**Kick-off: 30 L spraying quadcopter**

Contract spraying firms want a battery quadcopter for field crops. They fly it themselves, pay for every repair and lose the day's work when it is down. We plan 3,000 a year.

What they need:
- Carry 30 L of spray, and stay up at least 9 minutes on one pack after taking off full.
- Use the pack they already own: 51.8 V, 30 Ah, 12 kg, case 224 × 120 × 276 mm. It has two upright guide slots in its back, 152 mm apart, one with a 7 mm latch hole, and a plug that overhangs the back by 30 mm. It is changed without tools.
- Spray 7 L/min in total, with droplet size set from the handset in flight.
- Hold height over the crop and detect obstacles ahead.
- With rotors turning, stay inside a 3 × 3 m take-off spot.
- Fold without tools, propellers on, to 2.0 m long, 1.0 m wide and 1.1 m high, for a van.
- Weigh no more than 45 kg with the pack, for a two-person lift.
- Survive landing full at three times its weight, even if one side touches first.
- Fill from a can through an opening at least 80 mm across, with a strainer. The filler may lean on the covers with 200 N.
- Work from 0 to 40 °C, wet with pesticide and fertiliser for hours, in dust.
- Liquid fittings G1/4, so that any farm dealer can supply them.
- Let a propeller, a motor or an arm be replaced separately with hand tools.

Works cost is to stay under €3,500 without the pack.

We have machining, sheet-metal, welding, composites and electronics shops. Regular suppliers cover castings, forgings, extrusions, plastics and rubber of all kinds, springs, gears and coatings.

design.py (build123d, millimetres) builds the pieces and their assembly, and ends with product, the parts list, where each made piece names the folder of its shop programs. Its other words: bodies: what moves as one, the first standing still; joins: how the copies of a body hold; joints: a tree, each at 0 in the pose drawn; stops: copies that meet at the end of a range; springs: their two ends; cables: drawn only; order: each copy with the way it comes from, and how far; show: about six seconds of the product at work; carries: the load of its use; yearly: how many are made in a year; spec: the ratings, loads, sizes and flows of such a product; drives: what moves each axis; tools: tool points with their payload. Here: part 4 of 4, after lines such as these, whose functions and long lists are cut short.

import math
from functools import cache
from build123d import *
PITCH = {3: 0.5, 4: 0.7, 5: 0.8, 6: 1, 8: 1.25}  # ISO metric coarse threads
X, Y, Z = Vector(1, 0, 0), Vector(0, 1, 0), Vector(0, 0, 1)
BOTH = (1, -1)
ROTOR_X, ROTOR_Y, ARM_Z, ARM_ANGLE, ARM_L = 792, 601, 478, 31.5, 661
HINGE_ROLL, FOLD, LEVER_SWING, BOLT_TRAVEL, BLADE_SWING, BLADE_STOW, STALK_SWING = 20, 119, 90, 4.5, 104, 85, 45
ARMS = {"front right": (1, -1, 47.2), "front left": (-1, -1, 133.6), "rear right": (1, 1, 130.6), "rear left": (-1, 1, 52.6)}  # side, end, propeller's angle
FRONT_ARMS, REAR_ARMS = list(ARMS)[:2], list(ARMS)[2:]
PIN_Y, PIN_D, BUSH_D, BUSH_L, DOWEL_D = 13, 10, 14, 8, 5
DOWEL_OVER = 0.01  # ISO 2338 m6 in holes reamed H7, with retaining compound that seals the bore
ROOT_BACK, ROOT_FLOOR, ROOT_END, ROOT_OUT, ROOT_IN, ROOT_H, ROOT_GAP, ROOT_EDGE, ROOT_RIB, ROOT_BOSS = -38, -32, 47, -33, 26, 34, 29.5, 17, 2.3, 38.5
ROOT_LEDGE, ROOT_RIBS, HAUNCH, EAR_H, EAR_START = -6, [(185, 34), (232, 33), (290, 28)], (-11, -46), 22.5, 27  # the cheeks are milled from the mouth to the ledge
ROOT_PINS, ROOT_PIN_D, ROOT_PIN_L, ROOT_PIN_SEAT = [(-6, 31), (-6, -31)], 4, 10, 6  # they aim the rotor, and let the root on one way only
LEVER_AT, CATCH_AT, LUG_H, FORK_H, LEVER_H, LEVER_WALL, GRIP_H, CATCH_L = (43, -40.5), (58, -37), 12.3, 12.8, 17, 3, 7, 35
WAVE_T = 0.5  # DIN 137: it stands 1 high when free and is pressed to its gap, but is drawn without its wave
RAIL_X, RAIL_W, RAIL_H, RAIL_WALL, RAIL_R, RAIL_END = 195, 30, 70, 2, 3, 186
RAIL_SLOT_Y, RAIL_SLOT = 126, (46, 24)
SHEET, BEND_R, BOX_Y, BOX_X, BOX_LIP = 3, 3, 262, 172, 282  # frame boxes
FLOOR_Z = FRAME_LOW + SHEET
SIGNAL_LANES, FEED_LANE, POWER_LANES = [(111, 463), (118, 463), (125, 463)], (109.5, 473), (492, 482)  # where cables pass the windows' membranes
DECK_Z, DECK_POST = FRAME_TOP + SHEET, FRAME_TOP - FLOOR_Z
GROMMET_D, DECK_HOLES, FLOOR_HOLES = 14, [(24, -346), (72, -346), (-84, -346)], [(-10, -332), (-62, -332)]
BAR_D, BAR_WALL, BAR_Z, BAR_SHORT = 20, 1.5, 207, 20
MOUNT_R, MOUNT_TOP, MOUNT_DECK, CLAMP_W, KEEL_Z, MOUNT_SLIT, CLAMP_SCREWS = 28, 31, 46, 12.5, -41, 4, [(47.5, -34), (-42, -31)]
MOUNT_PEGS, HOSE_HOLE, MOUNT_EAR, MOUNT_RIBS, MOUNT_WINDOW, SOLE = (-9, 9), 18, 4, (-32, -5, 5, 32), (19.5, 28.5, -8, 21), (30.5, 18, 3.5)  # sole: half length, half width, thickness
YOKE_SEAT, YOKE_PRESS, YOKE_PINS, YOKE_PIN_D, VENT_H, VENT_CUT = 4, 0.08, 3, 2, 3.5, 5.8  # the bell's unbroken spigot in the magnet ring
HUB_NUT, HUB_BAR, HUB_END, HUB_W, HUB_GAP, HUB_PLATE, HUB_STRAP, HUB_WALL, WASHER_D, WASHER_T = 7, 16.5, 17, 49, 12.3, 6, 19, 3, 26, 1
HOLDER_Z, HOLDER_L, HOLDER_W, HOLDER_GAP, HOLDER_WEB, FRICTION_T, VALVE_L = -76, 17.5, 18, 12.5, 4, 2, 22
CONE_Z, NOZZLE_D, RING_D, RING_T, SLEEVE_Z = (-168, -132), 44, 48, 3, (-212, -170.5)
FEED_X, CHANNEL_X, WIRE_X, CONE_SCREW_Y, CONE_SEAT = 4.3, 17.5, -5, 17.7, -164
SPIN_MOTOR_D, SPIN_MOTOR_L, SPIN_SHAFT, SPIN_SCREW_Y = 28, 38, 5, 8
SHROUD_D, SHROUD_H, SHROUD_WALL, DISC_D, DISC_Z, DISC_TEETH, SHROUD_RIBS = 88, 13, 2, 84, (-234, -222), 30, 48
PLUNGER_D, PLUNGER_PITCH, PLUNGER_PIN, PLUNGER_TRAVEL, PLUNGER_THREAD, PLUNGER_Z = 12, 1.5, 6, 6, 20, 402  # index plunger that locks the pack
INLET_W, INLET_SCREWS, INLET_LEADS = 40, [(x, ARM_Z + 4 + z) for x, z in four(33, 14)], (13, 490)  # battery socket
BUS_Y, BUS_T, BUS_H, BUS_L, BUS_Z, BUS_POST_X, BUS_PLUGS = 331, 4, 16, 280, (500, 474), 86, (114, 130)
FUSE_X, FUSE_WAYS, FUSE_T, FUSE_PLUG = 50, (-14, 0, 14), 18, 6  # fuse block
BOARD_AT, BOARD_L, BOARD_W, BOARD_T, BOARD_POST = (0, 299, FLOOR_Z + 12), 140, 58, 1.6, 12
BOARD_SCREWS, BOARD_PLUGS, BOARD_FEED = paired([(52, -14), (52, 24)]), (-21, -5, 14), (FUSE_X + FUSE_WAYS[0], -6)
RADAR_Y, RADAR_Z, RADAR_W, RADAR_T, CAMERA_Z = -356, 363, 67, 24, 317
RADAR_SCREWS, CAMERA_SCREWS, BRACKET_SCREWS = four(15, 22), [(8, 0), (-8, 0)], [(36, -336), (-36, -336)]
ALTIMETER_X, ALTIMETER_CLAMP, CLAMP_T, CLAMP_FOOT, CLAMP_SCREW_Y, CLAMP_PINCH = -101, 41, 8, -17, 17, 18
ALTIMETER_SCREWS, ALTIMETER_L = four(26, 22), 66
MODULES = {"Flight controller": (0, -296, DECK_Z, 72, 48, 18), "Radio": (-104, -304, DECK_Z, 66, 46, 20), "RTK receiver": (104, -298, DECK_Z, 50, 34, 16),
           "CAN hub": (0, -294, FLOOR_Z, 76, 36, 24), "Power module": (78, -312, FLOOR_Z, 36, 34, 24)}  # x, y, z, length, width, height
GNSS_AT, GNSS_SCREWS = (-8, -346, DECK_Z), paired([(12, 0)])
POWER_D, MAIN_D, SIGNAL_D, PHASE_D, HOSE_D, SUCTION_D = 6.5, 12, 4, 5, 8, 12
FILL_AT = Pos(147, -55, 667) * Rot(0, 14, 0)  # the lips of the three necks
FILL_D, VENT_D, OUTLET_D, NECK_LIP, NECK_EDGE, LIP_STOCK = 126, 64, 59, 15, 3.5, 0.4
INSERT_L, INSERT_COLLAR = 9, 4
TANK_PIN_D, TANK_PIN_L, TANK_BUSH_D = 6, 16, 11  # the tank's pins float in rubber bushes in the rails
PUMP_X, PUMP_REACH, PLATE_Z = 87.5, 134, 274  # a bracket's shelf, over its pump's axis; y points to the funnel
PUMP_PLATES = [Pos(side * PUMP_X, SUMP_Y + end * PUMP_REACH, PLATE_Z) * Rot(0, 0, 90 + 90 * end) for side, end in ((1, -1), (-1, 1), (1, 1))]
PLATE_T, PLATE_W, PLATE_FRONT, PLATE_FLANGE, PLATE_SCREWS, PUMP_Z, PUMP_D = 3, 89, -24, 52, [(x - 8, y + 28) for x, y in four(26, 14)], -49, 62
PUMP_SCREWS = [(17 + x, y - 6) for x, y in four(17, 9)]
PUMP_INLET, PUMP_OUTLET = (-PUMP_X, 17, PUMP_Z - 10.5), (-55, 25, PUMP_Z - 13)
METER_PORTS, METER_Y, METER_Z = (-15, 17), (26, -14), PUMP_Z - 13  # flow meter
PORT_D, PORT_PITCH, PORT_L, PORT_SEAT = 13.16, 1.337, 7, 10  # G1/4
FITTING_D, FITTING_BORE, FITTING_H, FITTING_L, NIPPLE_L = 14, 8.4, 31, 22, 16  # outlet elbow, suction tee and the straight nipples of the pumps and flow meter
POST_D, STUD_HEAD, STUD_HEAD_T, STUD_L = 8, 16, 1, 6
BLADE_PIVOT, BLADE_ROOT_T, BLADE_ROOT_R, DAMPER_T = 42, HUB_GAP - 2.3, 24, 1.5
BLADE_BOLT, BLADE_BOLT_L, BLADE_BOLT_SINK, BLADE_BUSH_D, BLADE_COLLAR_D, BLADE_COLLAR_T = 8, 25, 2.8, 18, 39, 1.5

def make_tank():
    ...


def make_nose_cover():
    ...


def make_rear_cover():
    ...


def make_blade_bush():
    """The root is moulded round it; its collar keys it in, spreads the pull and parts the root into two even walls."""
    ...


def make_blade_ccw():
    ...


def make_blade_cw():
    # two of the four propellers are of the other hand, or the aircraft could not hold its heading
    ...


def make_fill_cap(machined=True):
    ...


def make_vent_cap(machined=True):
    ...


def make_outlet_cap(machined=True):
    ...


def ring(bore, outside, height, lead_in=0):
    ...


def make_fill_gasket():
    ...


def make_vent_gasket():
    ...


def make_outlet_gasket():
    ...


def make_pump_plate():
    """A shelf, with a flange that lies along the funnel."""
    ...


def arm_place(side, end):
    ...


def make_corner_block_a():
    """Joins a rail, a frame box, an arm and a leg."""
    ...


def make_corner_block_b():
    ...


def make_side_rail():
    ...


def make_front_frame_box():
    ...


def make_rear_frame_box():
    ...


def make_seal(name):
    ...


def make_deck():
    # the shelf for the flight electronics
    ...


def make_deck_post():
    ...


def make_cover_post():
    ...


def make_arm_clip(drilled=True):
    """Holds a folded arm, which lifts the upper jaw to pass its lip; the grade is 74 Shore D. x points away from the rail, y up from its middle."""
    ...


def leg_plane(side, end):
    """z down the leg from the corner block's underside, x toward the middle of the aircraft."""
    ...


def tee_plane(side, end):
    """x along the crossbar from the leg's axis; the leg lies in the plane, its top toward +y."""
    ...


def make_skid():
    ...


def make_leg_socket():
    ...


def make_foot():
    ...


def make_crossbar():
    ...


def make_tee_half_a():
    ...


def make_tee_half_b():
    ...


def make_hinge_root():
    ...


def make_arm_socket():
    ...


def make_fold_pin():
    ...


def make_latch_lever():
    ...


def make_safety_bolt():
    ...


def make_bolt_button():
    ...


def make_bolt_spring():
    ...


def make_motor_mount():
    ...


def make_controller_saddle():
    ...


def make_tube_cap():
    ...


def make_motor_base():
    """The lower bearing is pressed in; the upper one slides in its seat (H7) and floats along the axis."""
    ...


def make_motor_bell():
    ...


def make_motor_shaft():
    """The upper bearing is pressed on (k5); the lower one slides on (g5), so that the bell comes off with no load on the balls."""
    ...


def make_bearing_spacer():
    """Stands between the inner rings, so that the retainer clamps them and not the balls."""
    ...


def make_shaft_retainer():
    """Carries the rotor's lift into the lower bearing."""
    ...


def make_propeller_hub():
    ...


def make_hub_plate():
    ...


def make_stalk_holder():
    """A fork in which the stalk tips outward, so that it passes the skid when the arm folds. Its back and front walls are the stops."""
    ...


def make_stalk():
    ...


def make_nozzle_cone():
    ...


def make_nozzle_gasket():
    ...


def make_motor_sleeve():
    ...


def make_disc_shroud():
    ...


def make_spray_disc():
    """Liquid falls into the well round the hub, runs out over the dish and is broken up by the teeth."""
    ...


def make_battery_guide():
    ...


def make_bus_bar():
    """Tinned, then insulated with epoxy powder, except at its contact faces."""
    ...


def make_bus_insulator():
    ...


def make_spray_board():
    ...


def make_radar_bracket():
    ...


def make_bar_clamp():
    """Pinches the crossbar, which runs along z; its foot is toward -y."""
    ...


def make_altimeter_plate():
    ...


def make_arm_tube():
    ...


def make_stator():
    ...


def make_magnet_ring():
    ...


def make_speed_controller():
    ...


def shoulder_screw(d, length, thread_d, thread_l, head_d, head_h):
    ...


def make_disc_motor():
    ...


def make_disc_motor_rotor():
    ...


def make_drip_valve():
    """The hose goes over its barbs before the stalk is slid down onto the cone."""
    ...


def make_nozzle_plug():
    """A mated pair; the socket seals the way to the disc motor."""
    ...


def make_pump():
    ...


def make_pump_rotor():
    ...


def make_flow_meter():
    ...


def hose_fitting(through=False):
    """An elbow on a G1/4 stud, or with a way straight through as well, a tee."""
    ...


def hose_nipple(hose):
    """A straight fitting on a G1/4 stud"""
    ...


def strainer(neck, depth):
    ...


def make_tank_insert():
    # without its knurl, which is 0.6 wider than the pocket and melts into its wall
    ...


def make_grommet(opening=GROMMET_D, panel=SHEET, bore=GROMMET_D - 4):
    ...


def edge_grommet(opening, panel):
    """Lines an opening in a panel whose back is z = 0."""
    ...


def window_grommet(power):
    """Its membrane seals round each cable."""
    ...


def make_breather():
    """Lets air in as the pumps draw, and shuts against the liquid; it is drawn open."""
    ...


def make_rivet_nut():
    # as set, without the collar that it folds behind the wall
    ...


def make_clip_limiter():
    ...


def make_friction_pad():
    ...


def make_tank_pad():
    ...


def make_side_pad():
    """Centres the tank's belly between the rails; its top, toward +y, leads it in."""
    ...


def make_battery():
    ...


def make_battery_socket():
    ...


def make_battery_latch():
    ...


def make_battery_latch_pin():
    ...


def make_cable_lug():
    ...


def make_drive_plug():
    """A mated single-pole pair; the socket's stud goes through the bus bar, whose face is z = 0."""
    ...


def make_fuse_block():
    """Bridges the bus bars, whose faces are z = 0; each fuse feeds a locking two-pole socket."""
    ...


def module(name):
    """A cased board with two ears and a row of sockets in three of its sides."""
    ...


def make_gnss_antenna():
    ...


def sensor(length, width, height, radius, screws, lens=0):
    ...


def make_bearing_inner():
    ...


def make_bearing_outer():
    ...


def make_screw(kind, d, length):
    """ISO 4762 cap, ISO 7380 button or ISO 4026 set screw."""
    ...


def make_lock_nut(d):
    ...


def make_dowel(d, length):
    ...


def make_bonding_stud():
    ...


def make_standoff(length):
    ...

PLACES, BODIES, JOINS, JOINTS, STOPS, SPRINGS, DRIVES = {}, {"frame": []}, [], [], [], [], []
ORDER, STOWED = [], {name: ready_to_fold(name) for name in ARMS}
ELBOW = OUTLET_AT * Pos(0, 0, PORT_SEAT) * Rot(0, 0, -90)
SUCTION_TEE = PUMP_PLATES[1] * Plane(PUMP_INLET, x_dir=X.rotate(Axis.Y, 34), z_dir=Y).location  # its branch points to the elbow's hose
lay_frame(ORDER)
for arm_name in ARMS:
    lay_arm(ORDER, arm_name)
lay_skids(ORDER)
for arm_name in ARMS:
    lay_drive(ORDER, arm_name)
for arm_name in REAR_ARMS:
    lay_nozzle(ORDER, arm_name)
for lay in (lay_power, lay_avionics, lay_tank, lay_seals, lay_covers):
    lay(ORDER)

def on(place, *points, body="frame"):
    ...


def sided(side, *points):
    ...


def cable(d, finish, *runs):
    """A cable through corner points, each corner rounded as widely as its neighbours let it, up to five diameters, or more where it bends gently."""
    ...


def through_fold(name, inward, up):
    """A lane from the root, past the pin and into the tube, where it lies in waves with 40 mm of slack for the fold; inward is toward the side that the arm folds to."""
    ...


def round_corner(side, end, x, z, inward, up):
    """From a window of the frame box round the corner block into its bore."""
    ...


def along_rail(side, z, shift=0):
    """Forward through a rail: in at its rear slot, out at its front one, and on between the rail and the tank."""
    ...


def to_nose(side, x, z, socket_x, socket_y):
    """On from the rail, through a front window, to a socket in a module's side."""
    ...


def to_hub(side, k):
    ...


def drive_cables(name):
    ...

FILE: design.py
def spray_lines():
    low, edge = BOARD_AT[2] + 5, BOARD_L / 2
    from_board = lambda side, k, x: sided(side, (edge, BOARD_AT[1] + BOARD_PLUGS[k], low), (x, BOARD_AT[1] + BOARD_PLUGS[k], low))
    front, rear, meter = PUMP_PLATES
    for name, port in zip(REAR_ARMS, METER_PORTS):
        side, body, stalk = ARMS[name][0], name + " fold", name + " stalk"
        arm, outlet = arm_place(side, 1), on(meter, (port, METER_Y[1] - NIPPLE_L, METER_Z), (port, METER_Y[1] - NIPPLE_L - 36, METER_Z))
        riser = sided(side, (130, 115, 290 if side > 0 else outlet[0][1].Z), (130, 112, 410))
        yield cable(SIGNAL_D, "black rubber", from_board(side, 2, 125), round_corner(side, 1, 125, low, -9, 4), through_fold(name, -9, 4), on(arm, (WIRE_X, 0, -4), (WIRE_X, 0, KEEL_Z), body=body),
                    on(arm, (WIRE_X, 0, HOLDER_Z), (WIRE_X, 0, CONE_Z[1] + VALVE_L), body=stalk))
        yield cable(SIGNAL_D, "black rubber", on(arm, (WIRE_X, 0, CONE_Z[1] - 8), (WIRE_X, 0, SLEEVE_Z[1]), body=stalk))
        yield cable(HOSE_D, "clear", outlet, riser, on(arm, (ROOT_BACK - 55 - ARM_L, 3 * side, -9)), through_fold(name, -3, -9),
                    on(arm, (-120, 0, -12), (2.5, 0, 8), (2.5, 0, KEEL_Z), body=body), on(arm, (FEED_X, 0, HOLDER_Z), (FEED_X, 0, CONE_Z[1] + VALVE_L), body=stalk))
    yield cable(SUCTION_D, "clear", on(ELBOW, (FITTING_L, 0, FITTING_H), (83, 0, FITTING_H)), on(SUCTION_TEE, (FITTING_L, 0, FITTING_H)))
    yield cable(SUCTION_D, "clear", on(SUCTION_TEE, (0, 0, FITTING_H + FITTING_L)), on(front, Vector(PUMP_INLET) + Y * NIPPLE_L))
    x, y, z = Vector(PUMP_OUTLET) + Y * NIPPLE_L
    for plate, port, way, before in ((front, METER_PORTS[0], [(x, y + 75, z)], 60), (rear, METER_PORTS[1], [(x, y + 32, z - 8), (-PUMP_X - 12, y + 32, z - 11)], 58)):
        yield cable(HOSE_D, "clear", on(plate, (x, y, z), *way), on(meter, (port, METER_Y[0] + before, METER_Z), (port, METER_Y[0] + NIPPLE_L, METER_Z)))
    down = lambda side, k, x, z: from_board(side, k, x) + sided(side, (x, 256, low), (x + 10, 234, low), (x + 10, 140, low), (x + 10, 140, PLATE_Z + z))
    yield cable(SIGNAL_D, "black rubber", down(1, 1, 118, PUMP_Z), sided(1, (142, 115, PLATE_Z + PUMP_Z)), on(front, (36, 130, PUMP_Z), (36, PUMP_D / 2, PUMP_Z)))
    for side, k, x, plate, finish in ((-1, 1, 118, rear, "black rubber"), (1, 0, 111, meter, "grey rubber")):
        yield cable(SIGNAL_D, finish, down(side, k, x, -13), on(plate, (8, -50, -13), (8, -21, -13)))
    yield cable(SIGNAL_D, "grey rubber", from_board(-1, 0, 111), sided(-1, (111, 256, low), (121, 234, low)), along_rail(-1, ARM_Z, 11), to_hub(-1, 2))
    yield cable(SIGNAL_D, "grey rubber", sided(1, (20, 252, 460), (20, 252, 436), (124, 252, 436), (124, 215, 450)), along_rail(1, ARM_Z, 11), to_hub(1, 2))


def supply_cables():
    (x, z), plug_y, middle = INLET_LEADS, BUS_Y - FUSE_T - FUSE_PLUG, sum(BUS_Z) / 2
    for s, bar, finish in zip(BOTH, BUS_Z, ("red rubber", "black rubber")):
        yield cable(MAIN_D, finish, sided(s, (x, BOX_Y + 8, z), (x, BOX_Y + 21, z), (x, BUS_Y - 26, bar), (x, BUS_Y - 13, bar)))
        pin, y = middle + 3 * s, BOARD_AT[1] + BOARD_FEED[1] - 2.5 * s
        yield cable(3.5, finish, sided(1, (BOARD_FEED[0], plug_y, pin), (BOARD_FEED[0], y, pin), (BOARD_FEED[0], y, BOARD_AT[2] + BOARD_T)))
    x, z = FEED_LANE
    for side, way, name in ((-1, FUSE_WAYS[1], "CAN hub"), (1, FUSE_WAYS[2], "Power module")):
        at_x, at_y, _, length, *_ = MODULES[name]
        yield cable(SIGNAL_D, "black rubber", sided(1, (FUSE_X + way, plug_y, middle - 4), (FUSE_X + way, 281, z + 4)), sided(side, (x, 281, z), (x, 254, z), (121, 234, z)),
                    along_rail(side, ARM_Z + 8.5), to_nose(side, x, z, at_x + length / 2 + 1, at_y - 9))


def avionics_cables():
    def socket(name, way, shift, ahead):
        x, y, z, length, width, height = MODULES[name]
        at = Vector(x + way.X * (length / 2 + 1), y + way.Y * (width / 2 + 1), z + height - 7) + Vector(abs(way.Y), abs(way.X)) * shift
        return [("frame", at), ("frame", at + way * ahead)] if ahead else [("frame", at)]

    lead = lambda *runs: cable(3, "black rubber", *runs)
    hub, flight = "CAN hub", "Flight controller"
    yield lead(socket(hub, X, -8, 0), socket("Power module", -X, 10, 0))
    yield lead(socket(hub, -Y, 24, 33), socket(flight, -Y, 24, 25)[::-1])
    yield lead(socket("Power module", -Y, -6, 16), sided(1, (*DECK_HOLES[1], DECK_Z + 14)), socket(flight, X, -16, 24)[::-1])
    yield lead(socket(flight, X, 8, 10), socket("RTK receiver", -X, 10, 10)[::-1])
    yield lead(socket(flight, -X, 8, 8), socket("Radio", X, 16, 8)[::-1])
    yield lead(socket(flight, -Y, GNSS_AT[0], 0), sided(1, (GNSS_AT[0], GNSS_AT[1] + 6, DECK_Z + 11)))
    yield lead(socket("RTK receiver", -Y, -14, 30), sided(1, (60, GNSS_AT[1], DECK_Z + 28), (GNSS_AT[0] + 6, GNSS_AT[1], DECK_Z + 28)))
    (x, y), (x2, y2) = FLOOR_HOLES
    video = socket("Radio", -Y, 20, 18) + sided(1, (*DECK_HOLES[2], 492), (x - 2, y, 484))
    for start, shift, z in ((socket(hub, -Y, x + 2, 19), 2, RADAR_Z), (video, -2, CAMERA_Z)):
        yield lead(start, sided(1, (x + shift, y, 420), (0, y, z), (0, RADAR_Y, z)))
    leg, bar = leg_plane(-1, -1), tee_plane(-1, -1).origin.Y
    behind = [("frame", leg.origin + leg.z_dir * along + Y * off) for along, off in ((45, 23), (85, 18), (170, 18), (235, 24))]
    yield lead(socket(hub, -Y, -28, 19), sided(1, (x2, y2, FLOOR_Z + 17), (x2, y2, 428), (-125, -225, 415)), behind,
               sided(1, (ALTIMETER_X, bar + 48, BAR_Z - 28), (ALTIMETER_X, bar + 29, BAR_Z - 28)))


CABLES = [*(c for name in ARMS for c in drive_cables(name)), *spray_lines(), *supply_cables(), *avionics_cables()]


def copies(name, piece):
    return [place * piece for place in PLACES[name]]


def made(folder, material, finish, **words):
    return {"folder": folder, "material": material, "finish": finish, **words}


def unit(name, material, finish, grams, **words):
    return {"bought": name, "material": material, "finish": finish, "grams": grams, **words}


def stainless(name):
    return {"bought": name, "material": "stainless steel 304", "finish": "blackened steel"}


def thread(d, pitch, start, end, male=False):
    return {"male": male, "d": d, "pitch": pitch, "from": list(start), "to": list(end)}


def foot_threads():
    return [thread(4, PITCH[4], (x, y, -PLATE_T), (x, y, -PLATE_T - 8)) for x, y in PUMP_SCREWS]


def running(turns):
    """Rotors, each in its own sense, with the pumps and the spray discs."""
    return {**{drive["joint"]: 540 * turns for drive in DRIVES}, **{name + " rotor": STOWED[name][name + " rotor"] - side * end * 360 * turns for name, (side, end, _) in ARMS.items()}}


def stowed(*kinds):
    return {joint: value for arm in STOWED.values() for joint, value in arm.items() if any(kind in joint for kind in kinds)}


BLACK, GREY, YELLOW, PLASTIC, ORANGE = "#1b1c1f anodised", "#3c4047 anodised", "#b8c020 anodised", "black plastic", "#e0480e plastic"
BLACK_PAINT, GREY_PAINT = "#1b1c1f paint", "#3c4047 paint"

if __name__ == "__main__":
    assembly = Compound(children=[
        *copies("Side rail", make_side_rail()),  # Side rail
        *copies("Corner block A", make_corner_block_a()),  # Corner block A
        *copies("Corner block B", make_corner_block_b()),  # Corner block B
        *copies("Front frame box", make_front_frame_box()),  # Front frame box
        *copies("Rear frame box", make_rear_frame_box()),  # Rear frame box
        *copies("Deck", make_deck()),  # Deck
        *copies("Deck post", make_deck_post()),  # Deck post
        *copies("Cover post", make_cover_post()),  # Cover post
        *copies("Arm clip", make_arm_clip()),  # Arm clip
        *copies("Skid", make_skid()),  # Skid
        *copies("Leg socket", make_leg_socket()),  # Leg socket
        *copies("Foot", make_foot()),  # Foot
        *copies("Crossbar", make_crossbar()),  # Crossbar
        *copies("Tee half A", make_tee_half_a()),  # Tee half A
        *copies("Tee half B", make_tee_half_b()),  # Tee half B
        *copies("Hinge root", make_hinge_root()),  # Hinge root
        *copies("Arm socket", make_arm_socket()),  # Arm socket
        *copies("Fold pin", make_fold_pin()),  # Fold pin
        *copies("Latch lever", make_latch_lever()),  # Latch lever
        *copies("Safety bolt", make_safety_bolt()),  # Safety bolt
        *copies("Bolt button", make_bolt_button()),  # Bolt button
        *copies("Bolt spring", make_bolt_spring()),  # Bolt spring
        *copies("Motor mount", make_motor_mount()),  # Motor mount
        *copies("Controller saddle", make_controller_saddle()),  # Controller saddle
        *copies("Tube cap", make_tube_cap()),  # Tube cap
        *copies("Motor base", make_motor_base()),  # Motor base
        *copies("Motor bell", make_motor_bell()),  # Motor bell
        *copies("Motor shaft", make_motor_shaft()),  # Motor shaft
        *copies("Bearing spacer", make_bearing_spacer()),  # Bearing spacer
        *copies("Shaft retainer", make_shaft_retainer()),  # Shaft retainer
        *copies("Propeller hub", make_propeller_hub()),  # Propeller hub
        *copies("Hub plate", make_hub_plate()),  # Hub plate
        *copies("Blade CCW", make_blade_ccw()),  # Blade CCW
        *copies("Blade CW", make_blade_cw()),  # Blade CW
        *copies("Blade bush", make_blade_bush()),  # Blade bush
        *copies("Stalk holder", make_stalk_holder()),  # Stalk holder
        *copies("Stalk", make_stalk()),  # Stalk
        *copies("Nozzle cone", make_nozzle_cone()),  # Nozzle cone
        *copies("Nozzle gasket", make_nozzle_gasket()),  # Nozzle gasket
        *copies("Motor sleeve", make_motor_sleeve()),  # Motor sleeve
        *copies("Disc shroud", make_disc_shroud()),  # Disc shroud
        *copies("Spray disc", make_spray_disc()),  # Spray disc
        *copies("Tank", make_tank()),  # Tank
        *copies("Fill cap", make_fill_cap()),  # Fill cap
        *copies("Vent cap", make_vent_cap()),  # Vent cap
        *copies("Outlet cap", make_outlet_cap()),  # Outlet cap
        *copies("Fill gasket", make_fill_gasket()),  # Fill gasket
        *copies("Vent gasket", make_vent_gasket()),  # Vent gasket
        *copies("Outlet gasket", make_outlet_gasket()),  # Outlet gasket
        *copies("Pump plate", make_pump_plate()),  # Pump plate
        *copies("Nose cover", make_nose_cover()),  # Nose cover
        *copies("Rear cover", make_rear_cover()),  # Rear cover
        *copies("Nose floor seal", make_seal("Nose floor seal")),  # Nose floor seal
        *copies("Nose end seal", make_seal("Nose end seal")),  # Nose end seal
        *copies("Nose top seal", make_seal("Nose top seal")),  # Nose top seal
        *copies("Rear floor seal", make_seal("Rear floor seal")),  # Rear floor seal
        *copies("Rear end seal", make_seal("Rear end seal")),  # Rear end seal
        *copies("Rear top seal", make_seal("Rear top seal")),  # Rear top seal
        *copies("Battery guide", make_battery_guide()),  # Battery guide
        *copies("Bus bar", make_bus_bar()),  # Bus bar
        *copies("Bus insulator", make_bus_insulator()),  # Bus insulator
        *copies("Spray board", make_spray_board()),  # Spray board
        *copies("Radar bracket", make_radar_bracket()),  # Radar bracket
        *copies("Bar clamp", make_bar_clamp()),  # Bar clamp
        *copies("Altimeter plate", make_altimeter_plate()),  # Altimeter plate
        *copies("Arm tube", make_arm_tube()),  # Arm tube
        *copies("Stator", make_stator()),  # Stator
        *copies("Magnet ring", make_magnet_ring()),  # Magnet ring
        *copies("Bearing outer", make_bearing_outer()),  # Bearing outer
        *copies("Bearing inner", make_bearing_inner()),  # Bearing inner
        *copies("Speed controller", make_speed_controller()),  # Speed controller
        *copies("Blade bolt", shoulder_screw(BLADE_BOLT, BLADE_BOLT_L, 6, 8, 13, 3)),  # Blade bolt
        *copies("Blade washer", ring(13, WASHER_D, WASHER_T)),  # Blade washer
        *copies("Friction pad", make_friction_pad()),  # Friction pad
        *copies("Clip limiter", make_clip_limiter()),  # Clip limiter
        *copies("Breather", make_breather()),  # Breather
        *copies("Rivet nut", make_rivet_nut()),  # Rivet nut
        *copies("Sealing washer", ring(3.2, 8, 1.5)),  # Sealing washer
        *copies("Blade damper", ring(BLADE_BOLT + 0.2, 12, DAMPER_T)),  # Blade damper
        *copies("Window grommet", window_grommet(power=True)),  # Window grommet
        *copies("Nose grommet", window_grommet(power=False)),  # Nose grommet
        *copies("Rail grommet", edge_grommet(SlotOverall(*RAIL_SLOT), RAIL_WALL)),  # Rail grommet
        *copies("Grommet", make_grommet()),  # Grommet
        *copies("Hose sleeve", ring(HOSE_HOLE - 2, HOSE_HOLE - 0.1, 20)),  # Hose sleeve
        *copies("Fold bush", ring(PIN_D + 0.02, BUSH_D + 0.03, BUSH_L, 0.4)),  # Fold bush
        *copies("Latch pin", make_dowel(DOWEL_D + DOWEL_OVER, 2 * EAR_H)),  # Latch pin
        *copies("Catch pin", make_dowel(DOWEL_D + DOWEL_OVER, CATCH_L)),  # Catch pin
        *copies("Root pin", make_dowel(ROOT_PIN_D, ROOT_PIN_L)),  # Root pin
        *copies("Yoke pin", ring(1.2, YOKE_PIN_D, 4, 0.2)),  # Yoke pin
        *copies("Wave washer", ring(5.3, 10, WAVE_T)),  # Wave washer
        *copies("Pin washer", ring(5.3, 15, 1.2)),  # Pin washer
        *copies("Disc motor", make_disc_motor()),  # Disc motor
        *copies("Disc motor rotor", make_disc_motor_rotor()),  # Disc motor rotor

        *copies("Drip valve", make_drip_valve()),  # Drip valve
        *copies("Nozzle plug", make_nozzle_plug()),  # Nozzle plug
        *copies("Pump", make_pump()),  # Pump
        *copies("Pump rotor", make_pump_rotor()),  # Pump rotor
        *copies("Flow meter", make_flow_meter()),  # Flow meter
        *copies("Outlet elbow", hose_fitting()),  # Outlet elbow
        *copies("Suction tee", hose_fitting(through=True)),  # Suction tee
        *copies("Suction nipple", hose_nipple(SUCTION_D)),  # Suction nipple
        *copies("Delivery nipple", hose_nipple(HOSE_D)),  # Delivery nipple
        *copies("Fill basket", strainer(FILL_D, 55)),  # Fill basket
        *copies("Outlet strainer", strainer(OUTLET_D, 50)),  # Outlet strainer
        *copies("Tank insert", make_tank_insert()),  # Tank insert
        *copies("Tank pin", shoulder_screw(TANK_PIN_D, TANK_PIN_L, 5, 9.5, 10, 4.5)),  # Tank pin
        *copies("Tank bush", make_grommet(TANK_BUSH_D, RAIL_WALL, TANK_PIN_D)),  # Tank bush
        *copies("Side pad", make_side_pad()),  # Side pad
        *copies("Tank pad", make_tank_pad()),  # Tank pad
        *copies("Battery", make_battery()),  # Battery
        *copies("Battery socket", make_battery_socket()),  # Battery socket
        *copies("Battery latch", make_battery_latch()),  # Battery latch
        *copies("Battery latch pin", make_battery_latch_pin()),  # Battery latch pin
        *copies("Cable lug", make_cable_lug()),  # Cable lug
        *copies("Drive plug", make_drive_plug()),  # Drive plug
        *copies("Fuse block", make_fuse_block()),  # Fuse block
        *copies("Flight controller", module("Flight controller")),  # Flight controller
        *copies("Radio", module("Radio")),  # Radio
        *copies("RTK receiver", module("RTK receiver")),  # RTK receiver
        *copies("CAN hub", module("CAN hub")),  # CAN hub
        *copies("Power module", module("Power module")),  # Power module
        *copies("GNSS antenna", make_gnss_antenna()),  # GNSS antenna
        *copies("Obstacle radar", sensor(RADAR_W, RADAR_W, RADAR_T, 7, RADAR_SCREWS)),  # Obstacle radar
        *copies("Terrain radar", sensor(ALTIMETER_L, 58, 20, 4, ALTIMETER_SCREWS)),  # Terrain radar
        *copies("Camera", sensor(25, 18, 14, 3, CAMERA_SCREWS, 14)),  # Camera
        *copies("Board standoff", make_standoff(BOARD_POST)),  # Board standoff
        *copies("Bonding stud", make_bonding_stud()),  # Bonding stud
        *copies("Lock nut M4", make_lock_nut(4)),  # Lock nut M4
        *copies("Lock nut M5", make_lock_nut(5)),  # Lock nut M5
        *copies("Lock nut M6", make_lock_nut(6)),  # Lock nut M6
        *copies("Button screw M3x5", make_screw("Button", 3, 5)),  # Button screw M3x5
        *copies("Button screw M3x6", make_screw("Button", 3, 6)),  # Button screw M3x6
        *copies("Button screw M3x8", make_screw("Button", 3, 8)),  # Button screw M3x8
        *copies("Button screw M3x10", make_screw("Button", 3, 10)),  # Button screw M3x10
        *copies("Button screw M4x10", make_screw("Button", 4, 10)),  # Button screw M4x10
        *copies("Button screw M4x12", make_screw("Button", 4, 12)),  # Button screw M4x12
        *copies("Button screw M4x16", make_screw("Button", 4, 16)),  # Button screw M4x16
        *copies("Button screw M4x35", make_screw("Button", 4, 35)),  # Button screw M4x35
        *copies("Button screw M5x12", make_screw("Button", 5, 12)),  # Button screw M5x12
        *copies("Button screw M5x45", make_screw("Button", 5, 45)),  # Button screw M5x45
        *copies("Button screw M6x12", make_screw("Button", 6, 12)),  # Button screw M6x12
        *copies("Button screw M6x16", make_screw("Button", 6, 16)),  # Button screw M6x16
        *copies("Cap screw M3x12", make_screw("Cap", 3, 12)),  # Cap screw M3x12
        *copies("Cap screw M3x14", make_screw("Cap", 3, 14)),  # Cap screw M3x14
        *copies("Cap screw M3x16", make_screw("Cap", 3, 16)),  # Cap screw M3x16
        *copies("Cap screw M4x10", make_screw("Cap", 4, 10)),  # Cap screw M4x10
        *copies("Cap screw M4x12", make_screw("Cap", 4, 12)),  # Cap screw M4x12
        *copies("Cap screw M4x14", make_screw("Cap", 4, 14)),  # Cap screw M4x14
        *copies("Cap screw M4x25", make_screw("Cap", 4, 25)),  # Cap screw M4x25
        *copies("Cap screw M6x16", make_screw("Cap", 6, 16)),  # Cap screw M6x16
        *copies("Cap screw M6x20", make_screw("Cap", 6, 20)),  # Cap screw M6x20
        *copies("Set screw M5x5", make_screw("Set", 5, 5)),  # Set screw M5x5
        *copies("Set screw M5x6", make_screw("Set", 5, 6)),  # Set screw M5x6
        *copies("Set screw M6x5", make_screw("Set", 6, 5)),  # Set screw M6x5
    ])

product = {
    "name": "Folding four-rotor spraying drone, 30 L",
    "yearly": 3000,
    "pieces": {
        "Side rail": made("side_rail", "aluminium 6063-T6", BLACK),
        "Corner block A": made("corner_block_a", "aluminium A380", BLACK_PAINT),
        "Corner block B": made("corner_block_b", "aluminium A380", BLACK_PAINT),
        "Front frame box": made("front_frame_box", "aluminium 5052-H32", BLACK),
        "Rear frame box": made("rear_frame_box", "aluminium 5052-H32", BLACK),
        "Deck": made("deck", "aluminium 5052-H32", BLACK),
        "Deck post": made("deck_post", "aluminium 6061-T6", "aluminium"),
        "Cover post": made("cover_post", "aluminium 6061-T6", "aluminium"),
        "Arm clip": made("arm_clip", "TPU", PLASTIC),
        "Skid": made("skid", "aluminium 6061-T6", BLACK),
        "Leg socket": made("leg_socket", "aluminium A380", BLACK_PAINT),
        "Foot": made("foot", "rubber EPDM", "black rubber"),
        "Crossbar": made("crossbar", "aluminium 6063-T6", BLACK),
        "Tee half A": made("tee_half_a", "PA6-GF30", PLASTIC),
        "Tee half B": made("tee_half_b", "PA6-GF30", PLASTIC),
        "Hinge root": made("hinge_root", "aluminium A380", GREY_PAINT),
        "Arm socket": made("arm_socket", "aluminium A380", GREY_PAINT),
        "Fold pin": made("fold_pin", "stainless steel 420", "blackened steel"),
        "Latch lever": made("latch_lever", "aluminium A380", GREY_PAINT),
        "Safety bolt": made("safety_bolt", "aluminium 7075-T6", YELLOW),
        "Bolt button": made("bolt_button", "aluminium 7075-T6", YELLOW),
        "Bolt spring": made("bolt_spring", "stainless steel 304", "stainless steel"),
        "Motor mount": made("motor_mount", "aluminium A380", BLACK_PAINT),
        "Controller saddle": made("controller_saddle", "aluminium A380", BLACK_PAINT),
        "Tube cap": made("tube_cap", "PA6", PLASTIC),
        "Motor base": made("motor_base", "aluminium 6061-T6", BLACK),
        "Motor bell": made("motor_bell", "aluminium 6061-T6", BLACK),
        "Motor shaft": made("motor_shaft", "stainless steel 303", "stainless steel"),
        "Bearing spacer": made("bearing_spacer", "stainless steel 303", "stainless steel"),
        "Shaft retainer": made("shaft_retainer", "stainless steel 303", "stainless steel"),
        "Propeller hub": made("propeller_hub", "aluminium A380", BLACK_PAINT),
        "Hub plate": made("hub_plate", "aluminium 7075-T6", BLACK),
        "Blade CCW": made("blade_ccw", "PA6-CF30", "#34363c plastic"),
        "Blade CW": made("blade_cw", "PA6-CF30", "#34363c plastic"),
        "Blade bush": made("blade_bush", "phosphor bronze", "bronze"),
        "Stalk holder": made("stalk_holder", "aluminium 6061-T6", BLACK),
        "Stalk": made("stalk", "aluminium 6063-T6", BLACK),
        "Nozzle cone": made("nozzle_cone", "aluminium 6061-T6", BLACK),
        "Nozzle gasket": made("nozzle_gasket", "rubber FKM", "#c8a020 rubber"),
        "Motor sleeve": made("motor_sleeve", "aluminium 6061-T6", BLACK),
        "Disc shroud": made("disc_shroud", "acetal (POM)", PLASTIC),
        "Spray disc": made("spray_disc", "acetal (POM)", PLASTIC),
        "Tank": made("tank", "HDPE", "#f0f0ee plastic"),
        "Fill cap": made("fill_cap", "PP", "#2c2f35 plastic"),
        "Vent cap": made("vent_cap", "PP", "#2c2f35 plastic"),
        "Outlet cap": made("outlet_cap", "PP", "#2c2f35 plastic"),
        "Fill gasket": made("fill_gasket", "rubber FKM", "black rubber"),
        "Vent gasket": made("vent_gasket", "rubber FKM", "black rubber"),
        "Outlet gasket": made("outlet_gasket", "rubber FKM", "black rubber"),
        "Pump plate": made("pump_plate", "aluminium 5052-H32", BLACK),
        "Nose cover": made("nose_cover", "ASA", ORANGE),
        "Rear cover": made("rear_cover", "ASA", ORANGE),
        "Nose floor seal": made("nose_floor_seal", "foam", "black rubber"),
        "Nose end seal": made("nose_end_seal", "foam", "black rubber"),
        "Nose top seal": made("nose_top_seal", "foam", "black rubber"),
        "Rear floor seal": made("rear_floor_seal", "foam", "black rubber"),
        "Rear end seal": made("rear_end_seal", "foam", "black rubber"),
        "Rear top seal": made("rear_top_seal", "foam", "black rubber"),
        "Battery guide": made("battery_guide", "aluminium 6061-T6", BLACK),
        "Bus bar": made("bus_bar", "copper", "orange paint"),
        "Bus insulator": made("bus_insulator", "PBT-GF30 V0", PLASTIC),
        "Spray board": made("spray_board", "FR4", "green plastic"),
        "Radar bracket": made("radar_bracket", "aluminium 5052-H32", BLACK),
        "Bar clamp": made("bar_clamp", "aluminium 6061-T6", GREY),
        "Altimeter plate": made("altimeter_plate", "aluminium 5052-H32", BLACK),
        "Arm tube": unit("carbon tube 50 x 46 x 697, woven, cut and drilled by its maker", "carbon fibre", "#202124 plastic", 325),
        "Stator": unit("frameless outrunner motor kit 111 x 18, 92 KV, 14S, 36 slots, 42 magnets", "electrical steel", "copper", 760),
        "Magnet ring": unit("frameless outrunner motor kit 111 x 18, 92 KV, 14S, 36 slots, 42 magnets", "steel", "#1b1c1f paint", 290),
        "Bearing outer": {"bought": "BEARING 6002"},
        "Bearing inner": {"bought": "BEARING 6002"},
        "Speed controller": unit("potted FOC speed controller, 61 V, 80 A, 200 A peak, CAN, IPX6", "aluminium", BLACK, 290),
        "Blade bolt": unit("low-head shoulder screw 8 x 25, M6, 12.9", "alloy steel 12.9", "blackened steel", 14, threads=[thread(6, 1, (0, 0, -BLADE_BOLT_L), (0, 0, -BLADE_BOLT_L - 8), True)]),
        "Blade washer": unit("PTFE thrust washer 13 x 26 x 1", "PTFE", PLASTIC, 0.9),
        "Friction pad": unit("self-adhesive rubber pad 12 x 22 x 2, punched", "rubber EPDM", "black rubber", 0.6),
        "Clip limiter": unit("flanged compression limiter M4, 4.3 x 6 x 4", "stainless steel", "stainless steel", 0.7),
        "Breather": unit("snap-in duckbill breather for a 5 mm hole, opens at 5 mbar", "rubber FKM", "black rubber", 0.2),
        "Rivet nut": unit("blind rivet nut M4, reduced head, sheet 0.5-3, steel", "zinc steel", "zinc steel", 1.1, threads=[thread(4, 0.7, (0, 0, -5.5), (0, 0, -10))]),
        "Sealing washer": unit("rubber washer 3.2 x 8 x 1.5", "rubber EPDM", "black rubber", 0.1),
        "Blade damper": unit("rubber washer 8.2 x 12 x 1.5", "rubber EPDM", "black rubber", 0.1),
        "Window grommet": unit("split rubber grommet for 8 cables, for a 33 x 42 opening in 3 mm sheet", "rubber EPDM", "black rubber", 7),
        "Nose grommet": unit("split rubber grommet for 4 cables, for a 33 x 42 opening in 3 mm sheet", "rubber EPDM", "black rubber", 8),
        "Rail grommet": unit("oval rubber grommet for a 46 x 24 opening in 2 mm sheet", "rubber EPDM", "black rubber", 1.2),
        "Grommet": unit("rubber grommet 10 x 14 for 3 mm sheet", "rubber EPDM", "black rubber", 0.7),
        "Hose sleeve": unit("rubber cable bush 16 x 18 x 20", "rubber EPDM", "black rubber", 1.3),
        "Fold bush": unit("sintered bronze bush 10 x 14 x 8", "sintered bronze", "bronze", 4),
        "Latch pin": stainless("ISO2338 5x45"),
        "Catch pin": stainless("ISO2338 5x35"),
        "Root pin": unit("half-length grooved pin 4 x 10, ISO 8745, A2", "stainless steel", "stainless steel", 1),
        "Yoke pin": unit("spring pin 2 x 4, ISO 8752, stainless", "stainless steel", "blackened steel", 0.06),
        "Wave washer": stainless("DIN137 M5"),
        "Pin washer": unit("large washer M5, ISO 7093, A2", "stainless steel", "blackened steel", 1.4),
        "Disc motor": unit("brushless motor 28 x 38 with driver, 52 V 150 W, 15000 rpm", "steel", "steel", 85, threads=[thread(3, 0.5, (0, s * SPIN_SCREW_Y, SLEEVE_Z[1] - SPIN_MOTOR_L), (0, s * SPIN_SCREW_Y, SLEEVE_Z[1] - SPIN_MOTOR_L + 6)) for s in BOTH]),
        "Disc motor rotor": unit("brushless motor 28 x 38 with driver, 52 V 150 W, 15000 rpm", "stainless steel", "steel", 24, threads=[thread(4, 0.7, (0, 0, DISC_Z[0] + 0.3), (0, 0, DISC_Z[0] - 6.7), True)]),
        "Drip valve": unit("anti-drip check valve M8 with a push-lock barb for 8 x 6 hose", "stainless steel", "stainless steel", 9, threads=[thread(8, PITCH[8], (0, 0, 0), (0, 0, -10), True)]),
        "Nozzle plug": unit("sealed push-pull connector pair, 3 poles, keyed, 60 V 6 A, M6 panel thread", "brass", "nickel", 6, threads=[thread(6, 1, (0, 0, 0), (0, 0, -8), True)]),
        "Pump": unit("diaphragm pump with brushless motor and driver, 52 V 100 W, 4 L/min", "PP", "#2c2f35 plastic", 400, threads=[*(thread(PORT_D, PORT_PITCH, port, Vector(port) - Y * 10) for port in (PUMP_INLET, PUMP_OUTLET)), *foot_threads()]),
        "Pump rotor": unit("diaphragm pump with brushless motor and driver, 52 V 100 W, 4 L/min", "steel", "steel", 150),
        "Flow meter": unit("two-channel flow meter with G1/4 ports, 5 V, 0.3 to 6 L/min", "PP", PLASTIC, 140, threads=[*(thread(PORT_D, PORT_PITCH, (x, y, METER_Z), (x, y - s * 10, METER_Z)) for x in METER_PORTS for y, s in zip(METER_Y, BOTH)), *foot_threads()]),
        "Outlet elbow": unit("swivelling hose elbow G1/4 with sealing ring and ferrule, for 12 mm hose, 10 bar", "acetal", "#20206a plastic", 7, threads=[thread(PORT_D, PORT_PITCH, (0, 0, 0), (0, 0, -PORT_L), True)]),
        "Suction tee": unit("swivelling hose tee G1/4 with sealing ring and ferrules, for 12 mm hose, 10 bar", "acetal", PLASTIC, 9, threads=[thread(PORT_D, PORT_PITCH, (0, 0, 0), (0, 0, -PORT_L), True)]),
        "Suction nipple": unit("hose nipple G1/4 with sealing ring and ferrule, for 12 mm hose, 10 bar", "acetal", PLASTIC, 4, threads=[thread(PORT_D, PORT_PITCH, (0, 0, 0), (0, 0, -PORT_L), True)]),
        "Delivery nipple": unit("hose nipple G1/4 with sealing ring and ferrule, for 8 mm hose, 10 bar", "acetal", PLASTIC, 3, threads=[thread(PORT_D, PORT_PITCH, (0, 0, 0), (0, 0, -PORT_L), True)]),
        "Fill basket": unit("filler basket strainer 94 x 55, 50 mesh", "PP", "white plastic", 25),
        "Outlet strainer": unit("suction strainer 27 x 50, 80 mesh", "PP", "white plastic", 6),
        "Tank insert": unit("closed heat-set insert M5 with a collar, knurl 9.6 x 9 for a 9.0 hole", "stainless steel", "stainless steel", 7, threads=[thread(5, 0.8, (0, 0, INSERT_COLLAR), (0, 0, 1.5 - INSERT_L))]),
        "Tank pin": unit("shoulder screw 6 x 16, M5, ISO 7379, A2", "stainless steel", "stainless steel", 7, threads=[thread(5, 0.8, (0, 0, -TANK_PIN_L), (0, 0, -TANK_PIN_L - 9.5), True)]),
        "Tank bush": unit("rubber grommet 6 x 11 for 2 mm sheet", "rubber EPDM", "black rubber", 0.5),
        "Side pad": unit("self-adhesive sponge rubber wedge pad 80 x 55 x 12", "rubber EPDM", "black rubber", 16),
        "Tank pad": unit("self-adhesive rubber pad 18 x 50 x 10", "rubber", "black rubber", 10),
        "Battery": unit("lithium battery pack 14S 51.8 V 30 Ah with switch, fuse, protection and thermistor", "PC-ABS", "#b8babc plastic", 12000),
        "Battery socket": unit("anti-spark battery socket 60 V, 300 A steady, 500 A for 30 s, with data contacts", "PA6-GF30 V0", PLASTIC, 150, threads=[thread(4, 0.7, (x, BOX_Y, z), (x, BOX_Y - 11, z)) for x, z in INLET_SCREWS]),
        "Battery latch": unit("index plunger M12x1.5, pin 6, travel 6, no rest position", "stainless steel", "stainless steel", 16, threads=[thread(PLUNGER_D, PLUNGER_PITCH, (0, 0, -1), (0, 0, -PLUNGER_THREAD), True)]),
        "Battery latch pin": unit("index plunger M12x1.5, pin 6, travel 6, no rest position", "stainless steel", PLASTIC, 16),
        "Cable lug": unit("right-angle cable lug 50 mm2, M6", "copper", "tin", 20),
        "Drive plug": unit("insulated single-pole locking connector pair, keyed by pole, 7 mm contact, 150 A, M6 stud", "brass", "red plastic", 18, threads=[thread(6, 1, (0, 0, 0), (0, 0, -13), True)]),
        "Fuse block": unit("sealed fuse block 80 V with fuses of 20, 3 and 3 A and locking sockets", "PA6-GF30 V0", PLASTIC, 45, threads=[thread(4, 0.7, (0, z - sum(BUS_Z) / 2, 0), (0, z - sum(BUS_Z) / 2, 10)) for z in BUS_Z]),
        "Flight controller": unit("flight controller with gyroscopes and barometer, 5 V 4 W", "aluminium", GREY, 90),
        "Radio": unit("radio and video link with fan and antennas, 12 V 6 W", "aluminium", GREY, 80),
        "RTK receiver": unit("RTK positioning receiver, 5 V 1 W", "aluminium", GREY, 35),
        "CAN hub": unit("passive hub for two CAN buses, locking sockets, with a converter: 80 V in, 12 V 3 A out", "aluminium", GREY, 75),
        "Power module": unit("power module, 80 V in, 5 V and 12 V 3 A out", "aluminium", GREY, 40),
        "GNSS antenna": unit("active RTK GNSS antenna and compass on a mast, 5 V", "ABS", PLASTIC, 45, threads=[thread(3, PITCH[3], (x, y, 0), (x, y, 7)) for x, y in GNSS_SCREWS]),
        "Obstacle radar": unit("obstacle radar 77 GHz, 12 V 3 W, CAN", "PBT", "#303236 plastic", 100, threads=[thread(3, PITCH[3], (x, y, 0), (x, y, 7)) for x, y in RADAR_SCREWS]),
        "Terrain radar": unit("terrain radar 24 GHz, 12 V 2 W, CAN", "PBT", "#303236 plastic", 85, threads=[thread(3, PITCH[3], (x, y, 0), (x, y, 7)) for x, y in ALTIMETER_SCREWS]),
        "Camera": unit("pilot camera, 12 V 1 W", "ABS", PLASTIC, 15, threads=[thread(3, PITCH[3], (x, y, 0), (x, y, 7)) for x, y in CAMERA_SCREWS]),
        "Board standoff": unit("hexagon standoff M3 x 12, male and female", "brass", "nickel", 2.5, threads=[thread(3, 0.5, (0, 0, 0), (0, 0, -6), True), thread(3, 0.5, (0, 0, BOARD_POST), (0, 0, BOARD_POST - 8))]),
        "Bonding stud": unit("bonding stud M4 x 6 on a round head 16 x 1, A2", "stainless steel", "stainless steel", 2.1, threads=[thread(4, PITCH[4], (0, 0, 0), (0, 0, -STUD_L), True)]),
        "Lock nut M4": stainless("ISO10511 M4"),
        "Lock nut M5": stainless("ISO7040 M5"),
        "Lock nut M6": stainless("ISO7040 M6"),
        "Button screw M3x5": stainless("ISO7380 M3x5"),
        "Button screw M3x6": stainless("ISO7380 M3x6"),
        "Button screw M3x8": stainless("ISO7380 M3x8"),
        "Button screw M3x10": stainless("ISO7380 M3x10"),
        "Button screw M4x10": stainless("ISO7380 M4x10"),
        "Button screw M4x12": stainless("ISO7380 M4x12"),
        "Button screw M4x16": stainless("ISO7380 M4x16"),
        "Button screw M4x35": stainless("ISO7380 M4x35"),
        "Button screw M5x12": stainless("ISO7380 M5x12"),
        "Button screw M5x45": stainless("ISO7380 M5x45"),
        "Button screw M6x12": stainless("ISO7380 M6x12"),
        "Button screw M6x16": stainless("ISO7380 M6x16"),
        "Cap screw M3x12": stainless("ISO4762 M3x12"),
        "Cap screw M3x14": stainless("ISO4762 M3x14"),
        "Cap screw M3x16": stainless("ISO4762 M3x16"),
        "Cap screw M4x10": stainless("ISO4762 M4x10"),
        "Cap screw M4x12": stainless("ISO4762 M4x12"),
        "Cap screw M4x14": stainless("ISO4762 M4x14"),
        "Cap screw M4x25": stainless("ISO4762 M4x25"),
        "Cap screw M6x16": stainless("ISO4762 M6x16"),
        "Cap screw M6x20": stainless("ISO4762 M6x20"),
        "Set screw M5x5": stainless("ISO4026 M5x5"),
        "Set screw M5x6": stainless("ISO4026 M5x6"),
        "Set screw M6x5": stainless("ISO4026 M6x5"),
    },
    "bodies": BODIES,
    "joins": JOINS,
    "joints": JOINTS,
    "stops": STOPS,
    "springs": SPRINGS,
    "drives": DRIVES,
    "tools": [{"on": "Tank-1", "at": [0, -40, 430], "payload_kg": 30}],
    # 51.8 V, 190 A hovering full, 480 A at full throttle: battery, with its switch and fuse -> socket (500 A for 30 s) -> two 50 mm2 leads -> bus bars. The battery's switch cuts all drives; the handset disarms them.
    #   Each rotor, 47 A hovering, 120 A peak: two 150 A plugs on the bars -> two 8 AWG silicone leads -> speed controller -> plug and three phase leads -> stator. The plugs pass every opening on their way.
    #   Each speed controller has its own CAN lead from the hub's flight bus.
    # 51.8 V, 0.3 A each, from two 3 A fuses of the fuse block, one lead in each rail:
    #   right -> power module (5 V, 12 V) -> flight controller -> radio with its fan -> camera (power and video); flight controller -> compass, and RTK receiver -> coaxial lead -> GNSS antenna.
    #   left -> hub (12 V) -> both radars, and the flight controller's second supply input.
    # 51.8 V, 10 A, 18 A peak: 20 A fuse of the fuse block -> two 14 AWG leads -> spray board -> a fuse and a latched plug each for two pumps (2 A, 3.8 A peak) and two disc motors (2.9 A, 5 A peak).
    #   Each of these cables carries both poles and the signal.
    # 5 V and 3.3 V, 0.2 A: the spray board's converters, on a fuse of their own, for its controller, its CAN transceiver and the flow meter. Spray board, battery and radars are on the hub's second bus.
    # Clear hoses: outlet elbow -> tee -> pumps -> flow meter -> rear arms -> drip valves.
    "cables": CABLES,
    "order": ORDER,
    "show": [{"move": running(5), "seconds": 3, "steady": True}, {"move": stowed("blade", "bolt", "stalk"), "seconds": 0.8}, {"move": stowed("latch"), "seconds": 0.5},
             *({"move": {name + " fold": FOLD for name in pair}, "seconds": 1.1} for pair in (REAR_ARMS, FRONT_ARMS))],
    "carries": [{"on": ["Tank-1"], "newtons": 295}],
    "spec": {"grams": 38500,
             "volts": 51.8, "watts": 9800, "run_hours": 0.15, "mates": [["Outlet cap-1", "G1/4"]],
             "flows": [{"of": "water", "bar": 0.05, "in": list((FILL_AT * Pos(0, 0, -10)).position), "out": list((ELBOW * Pos(FITTING_L - 3, 0, FITTING_H)).position), "bore": 4}]},
}
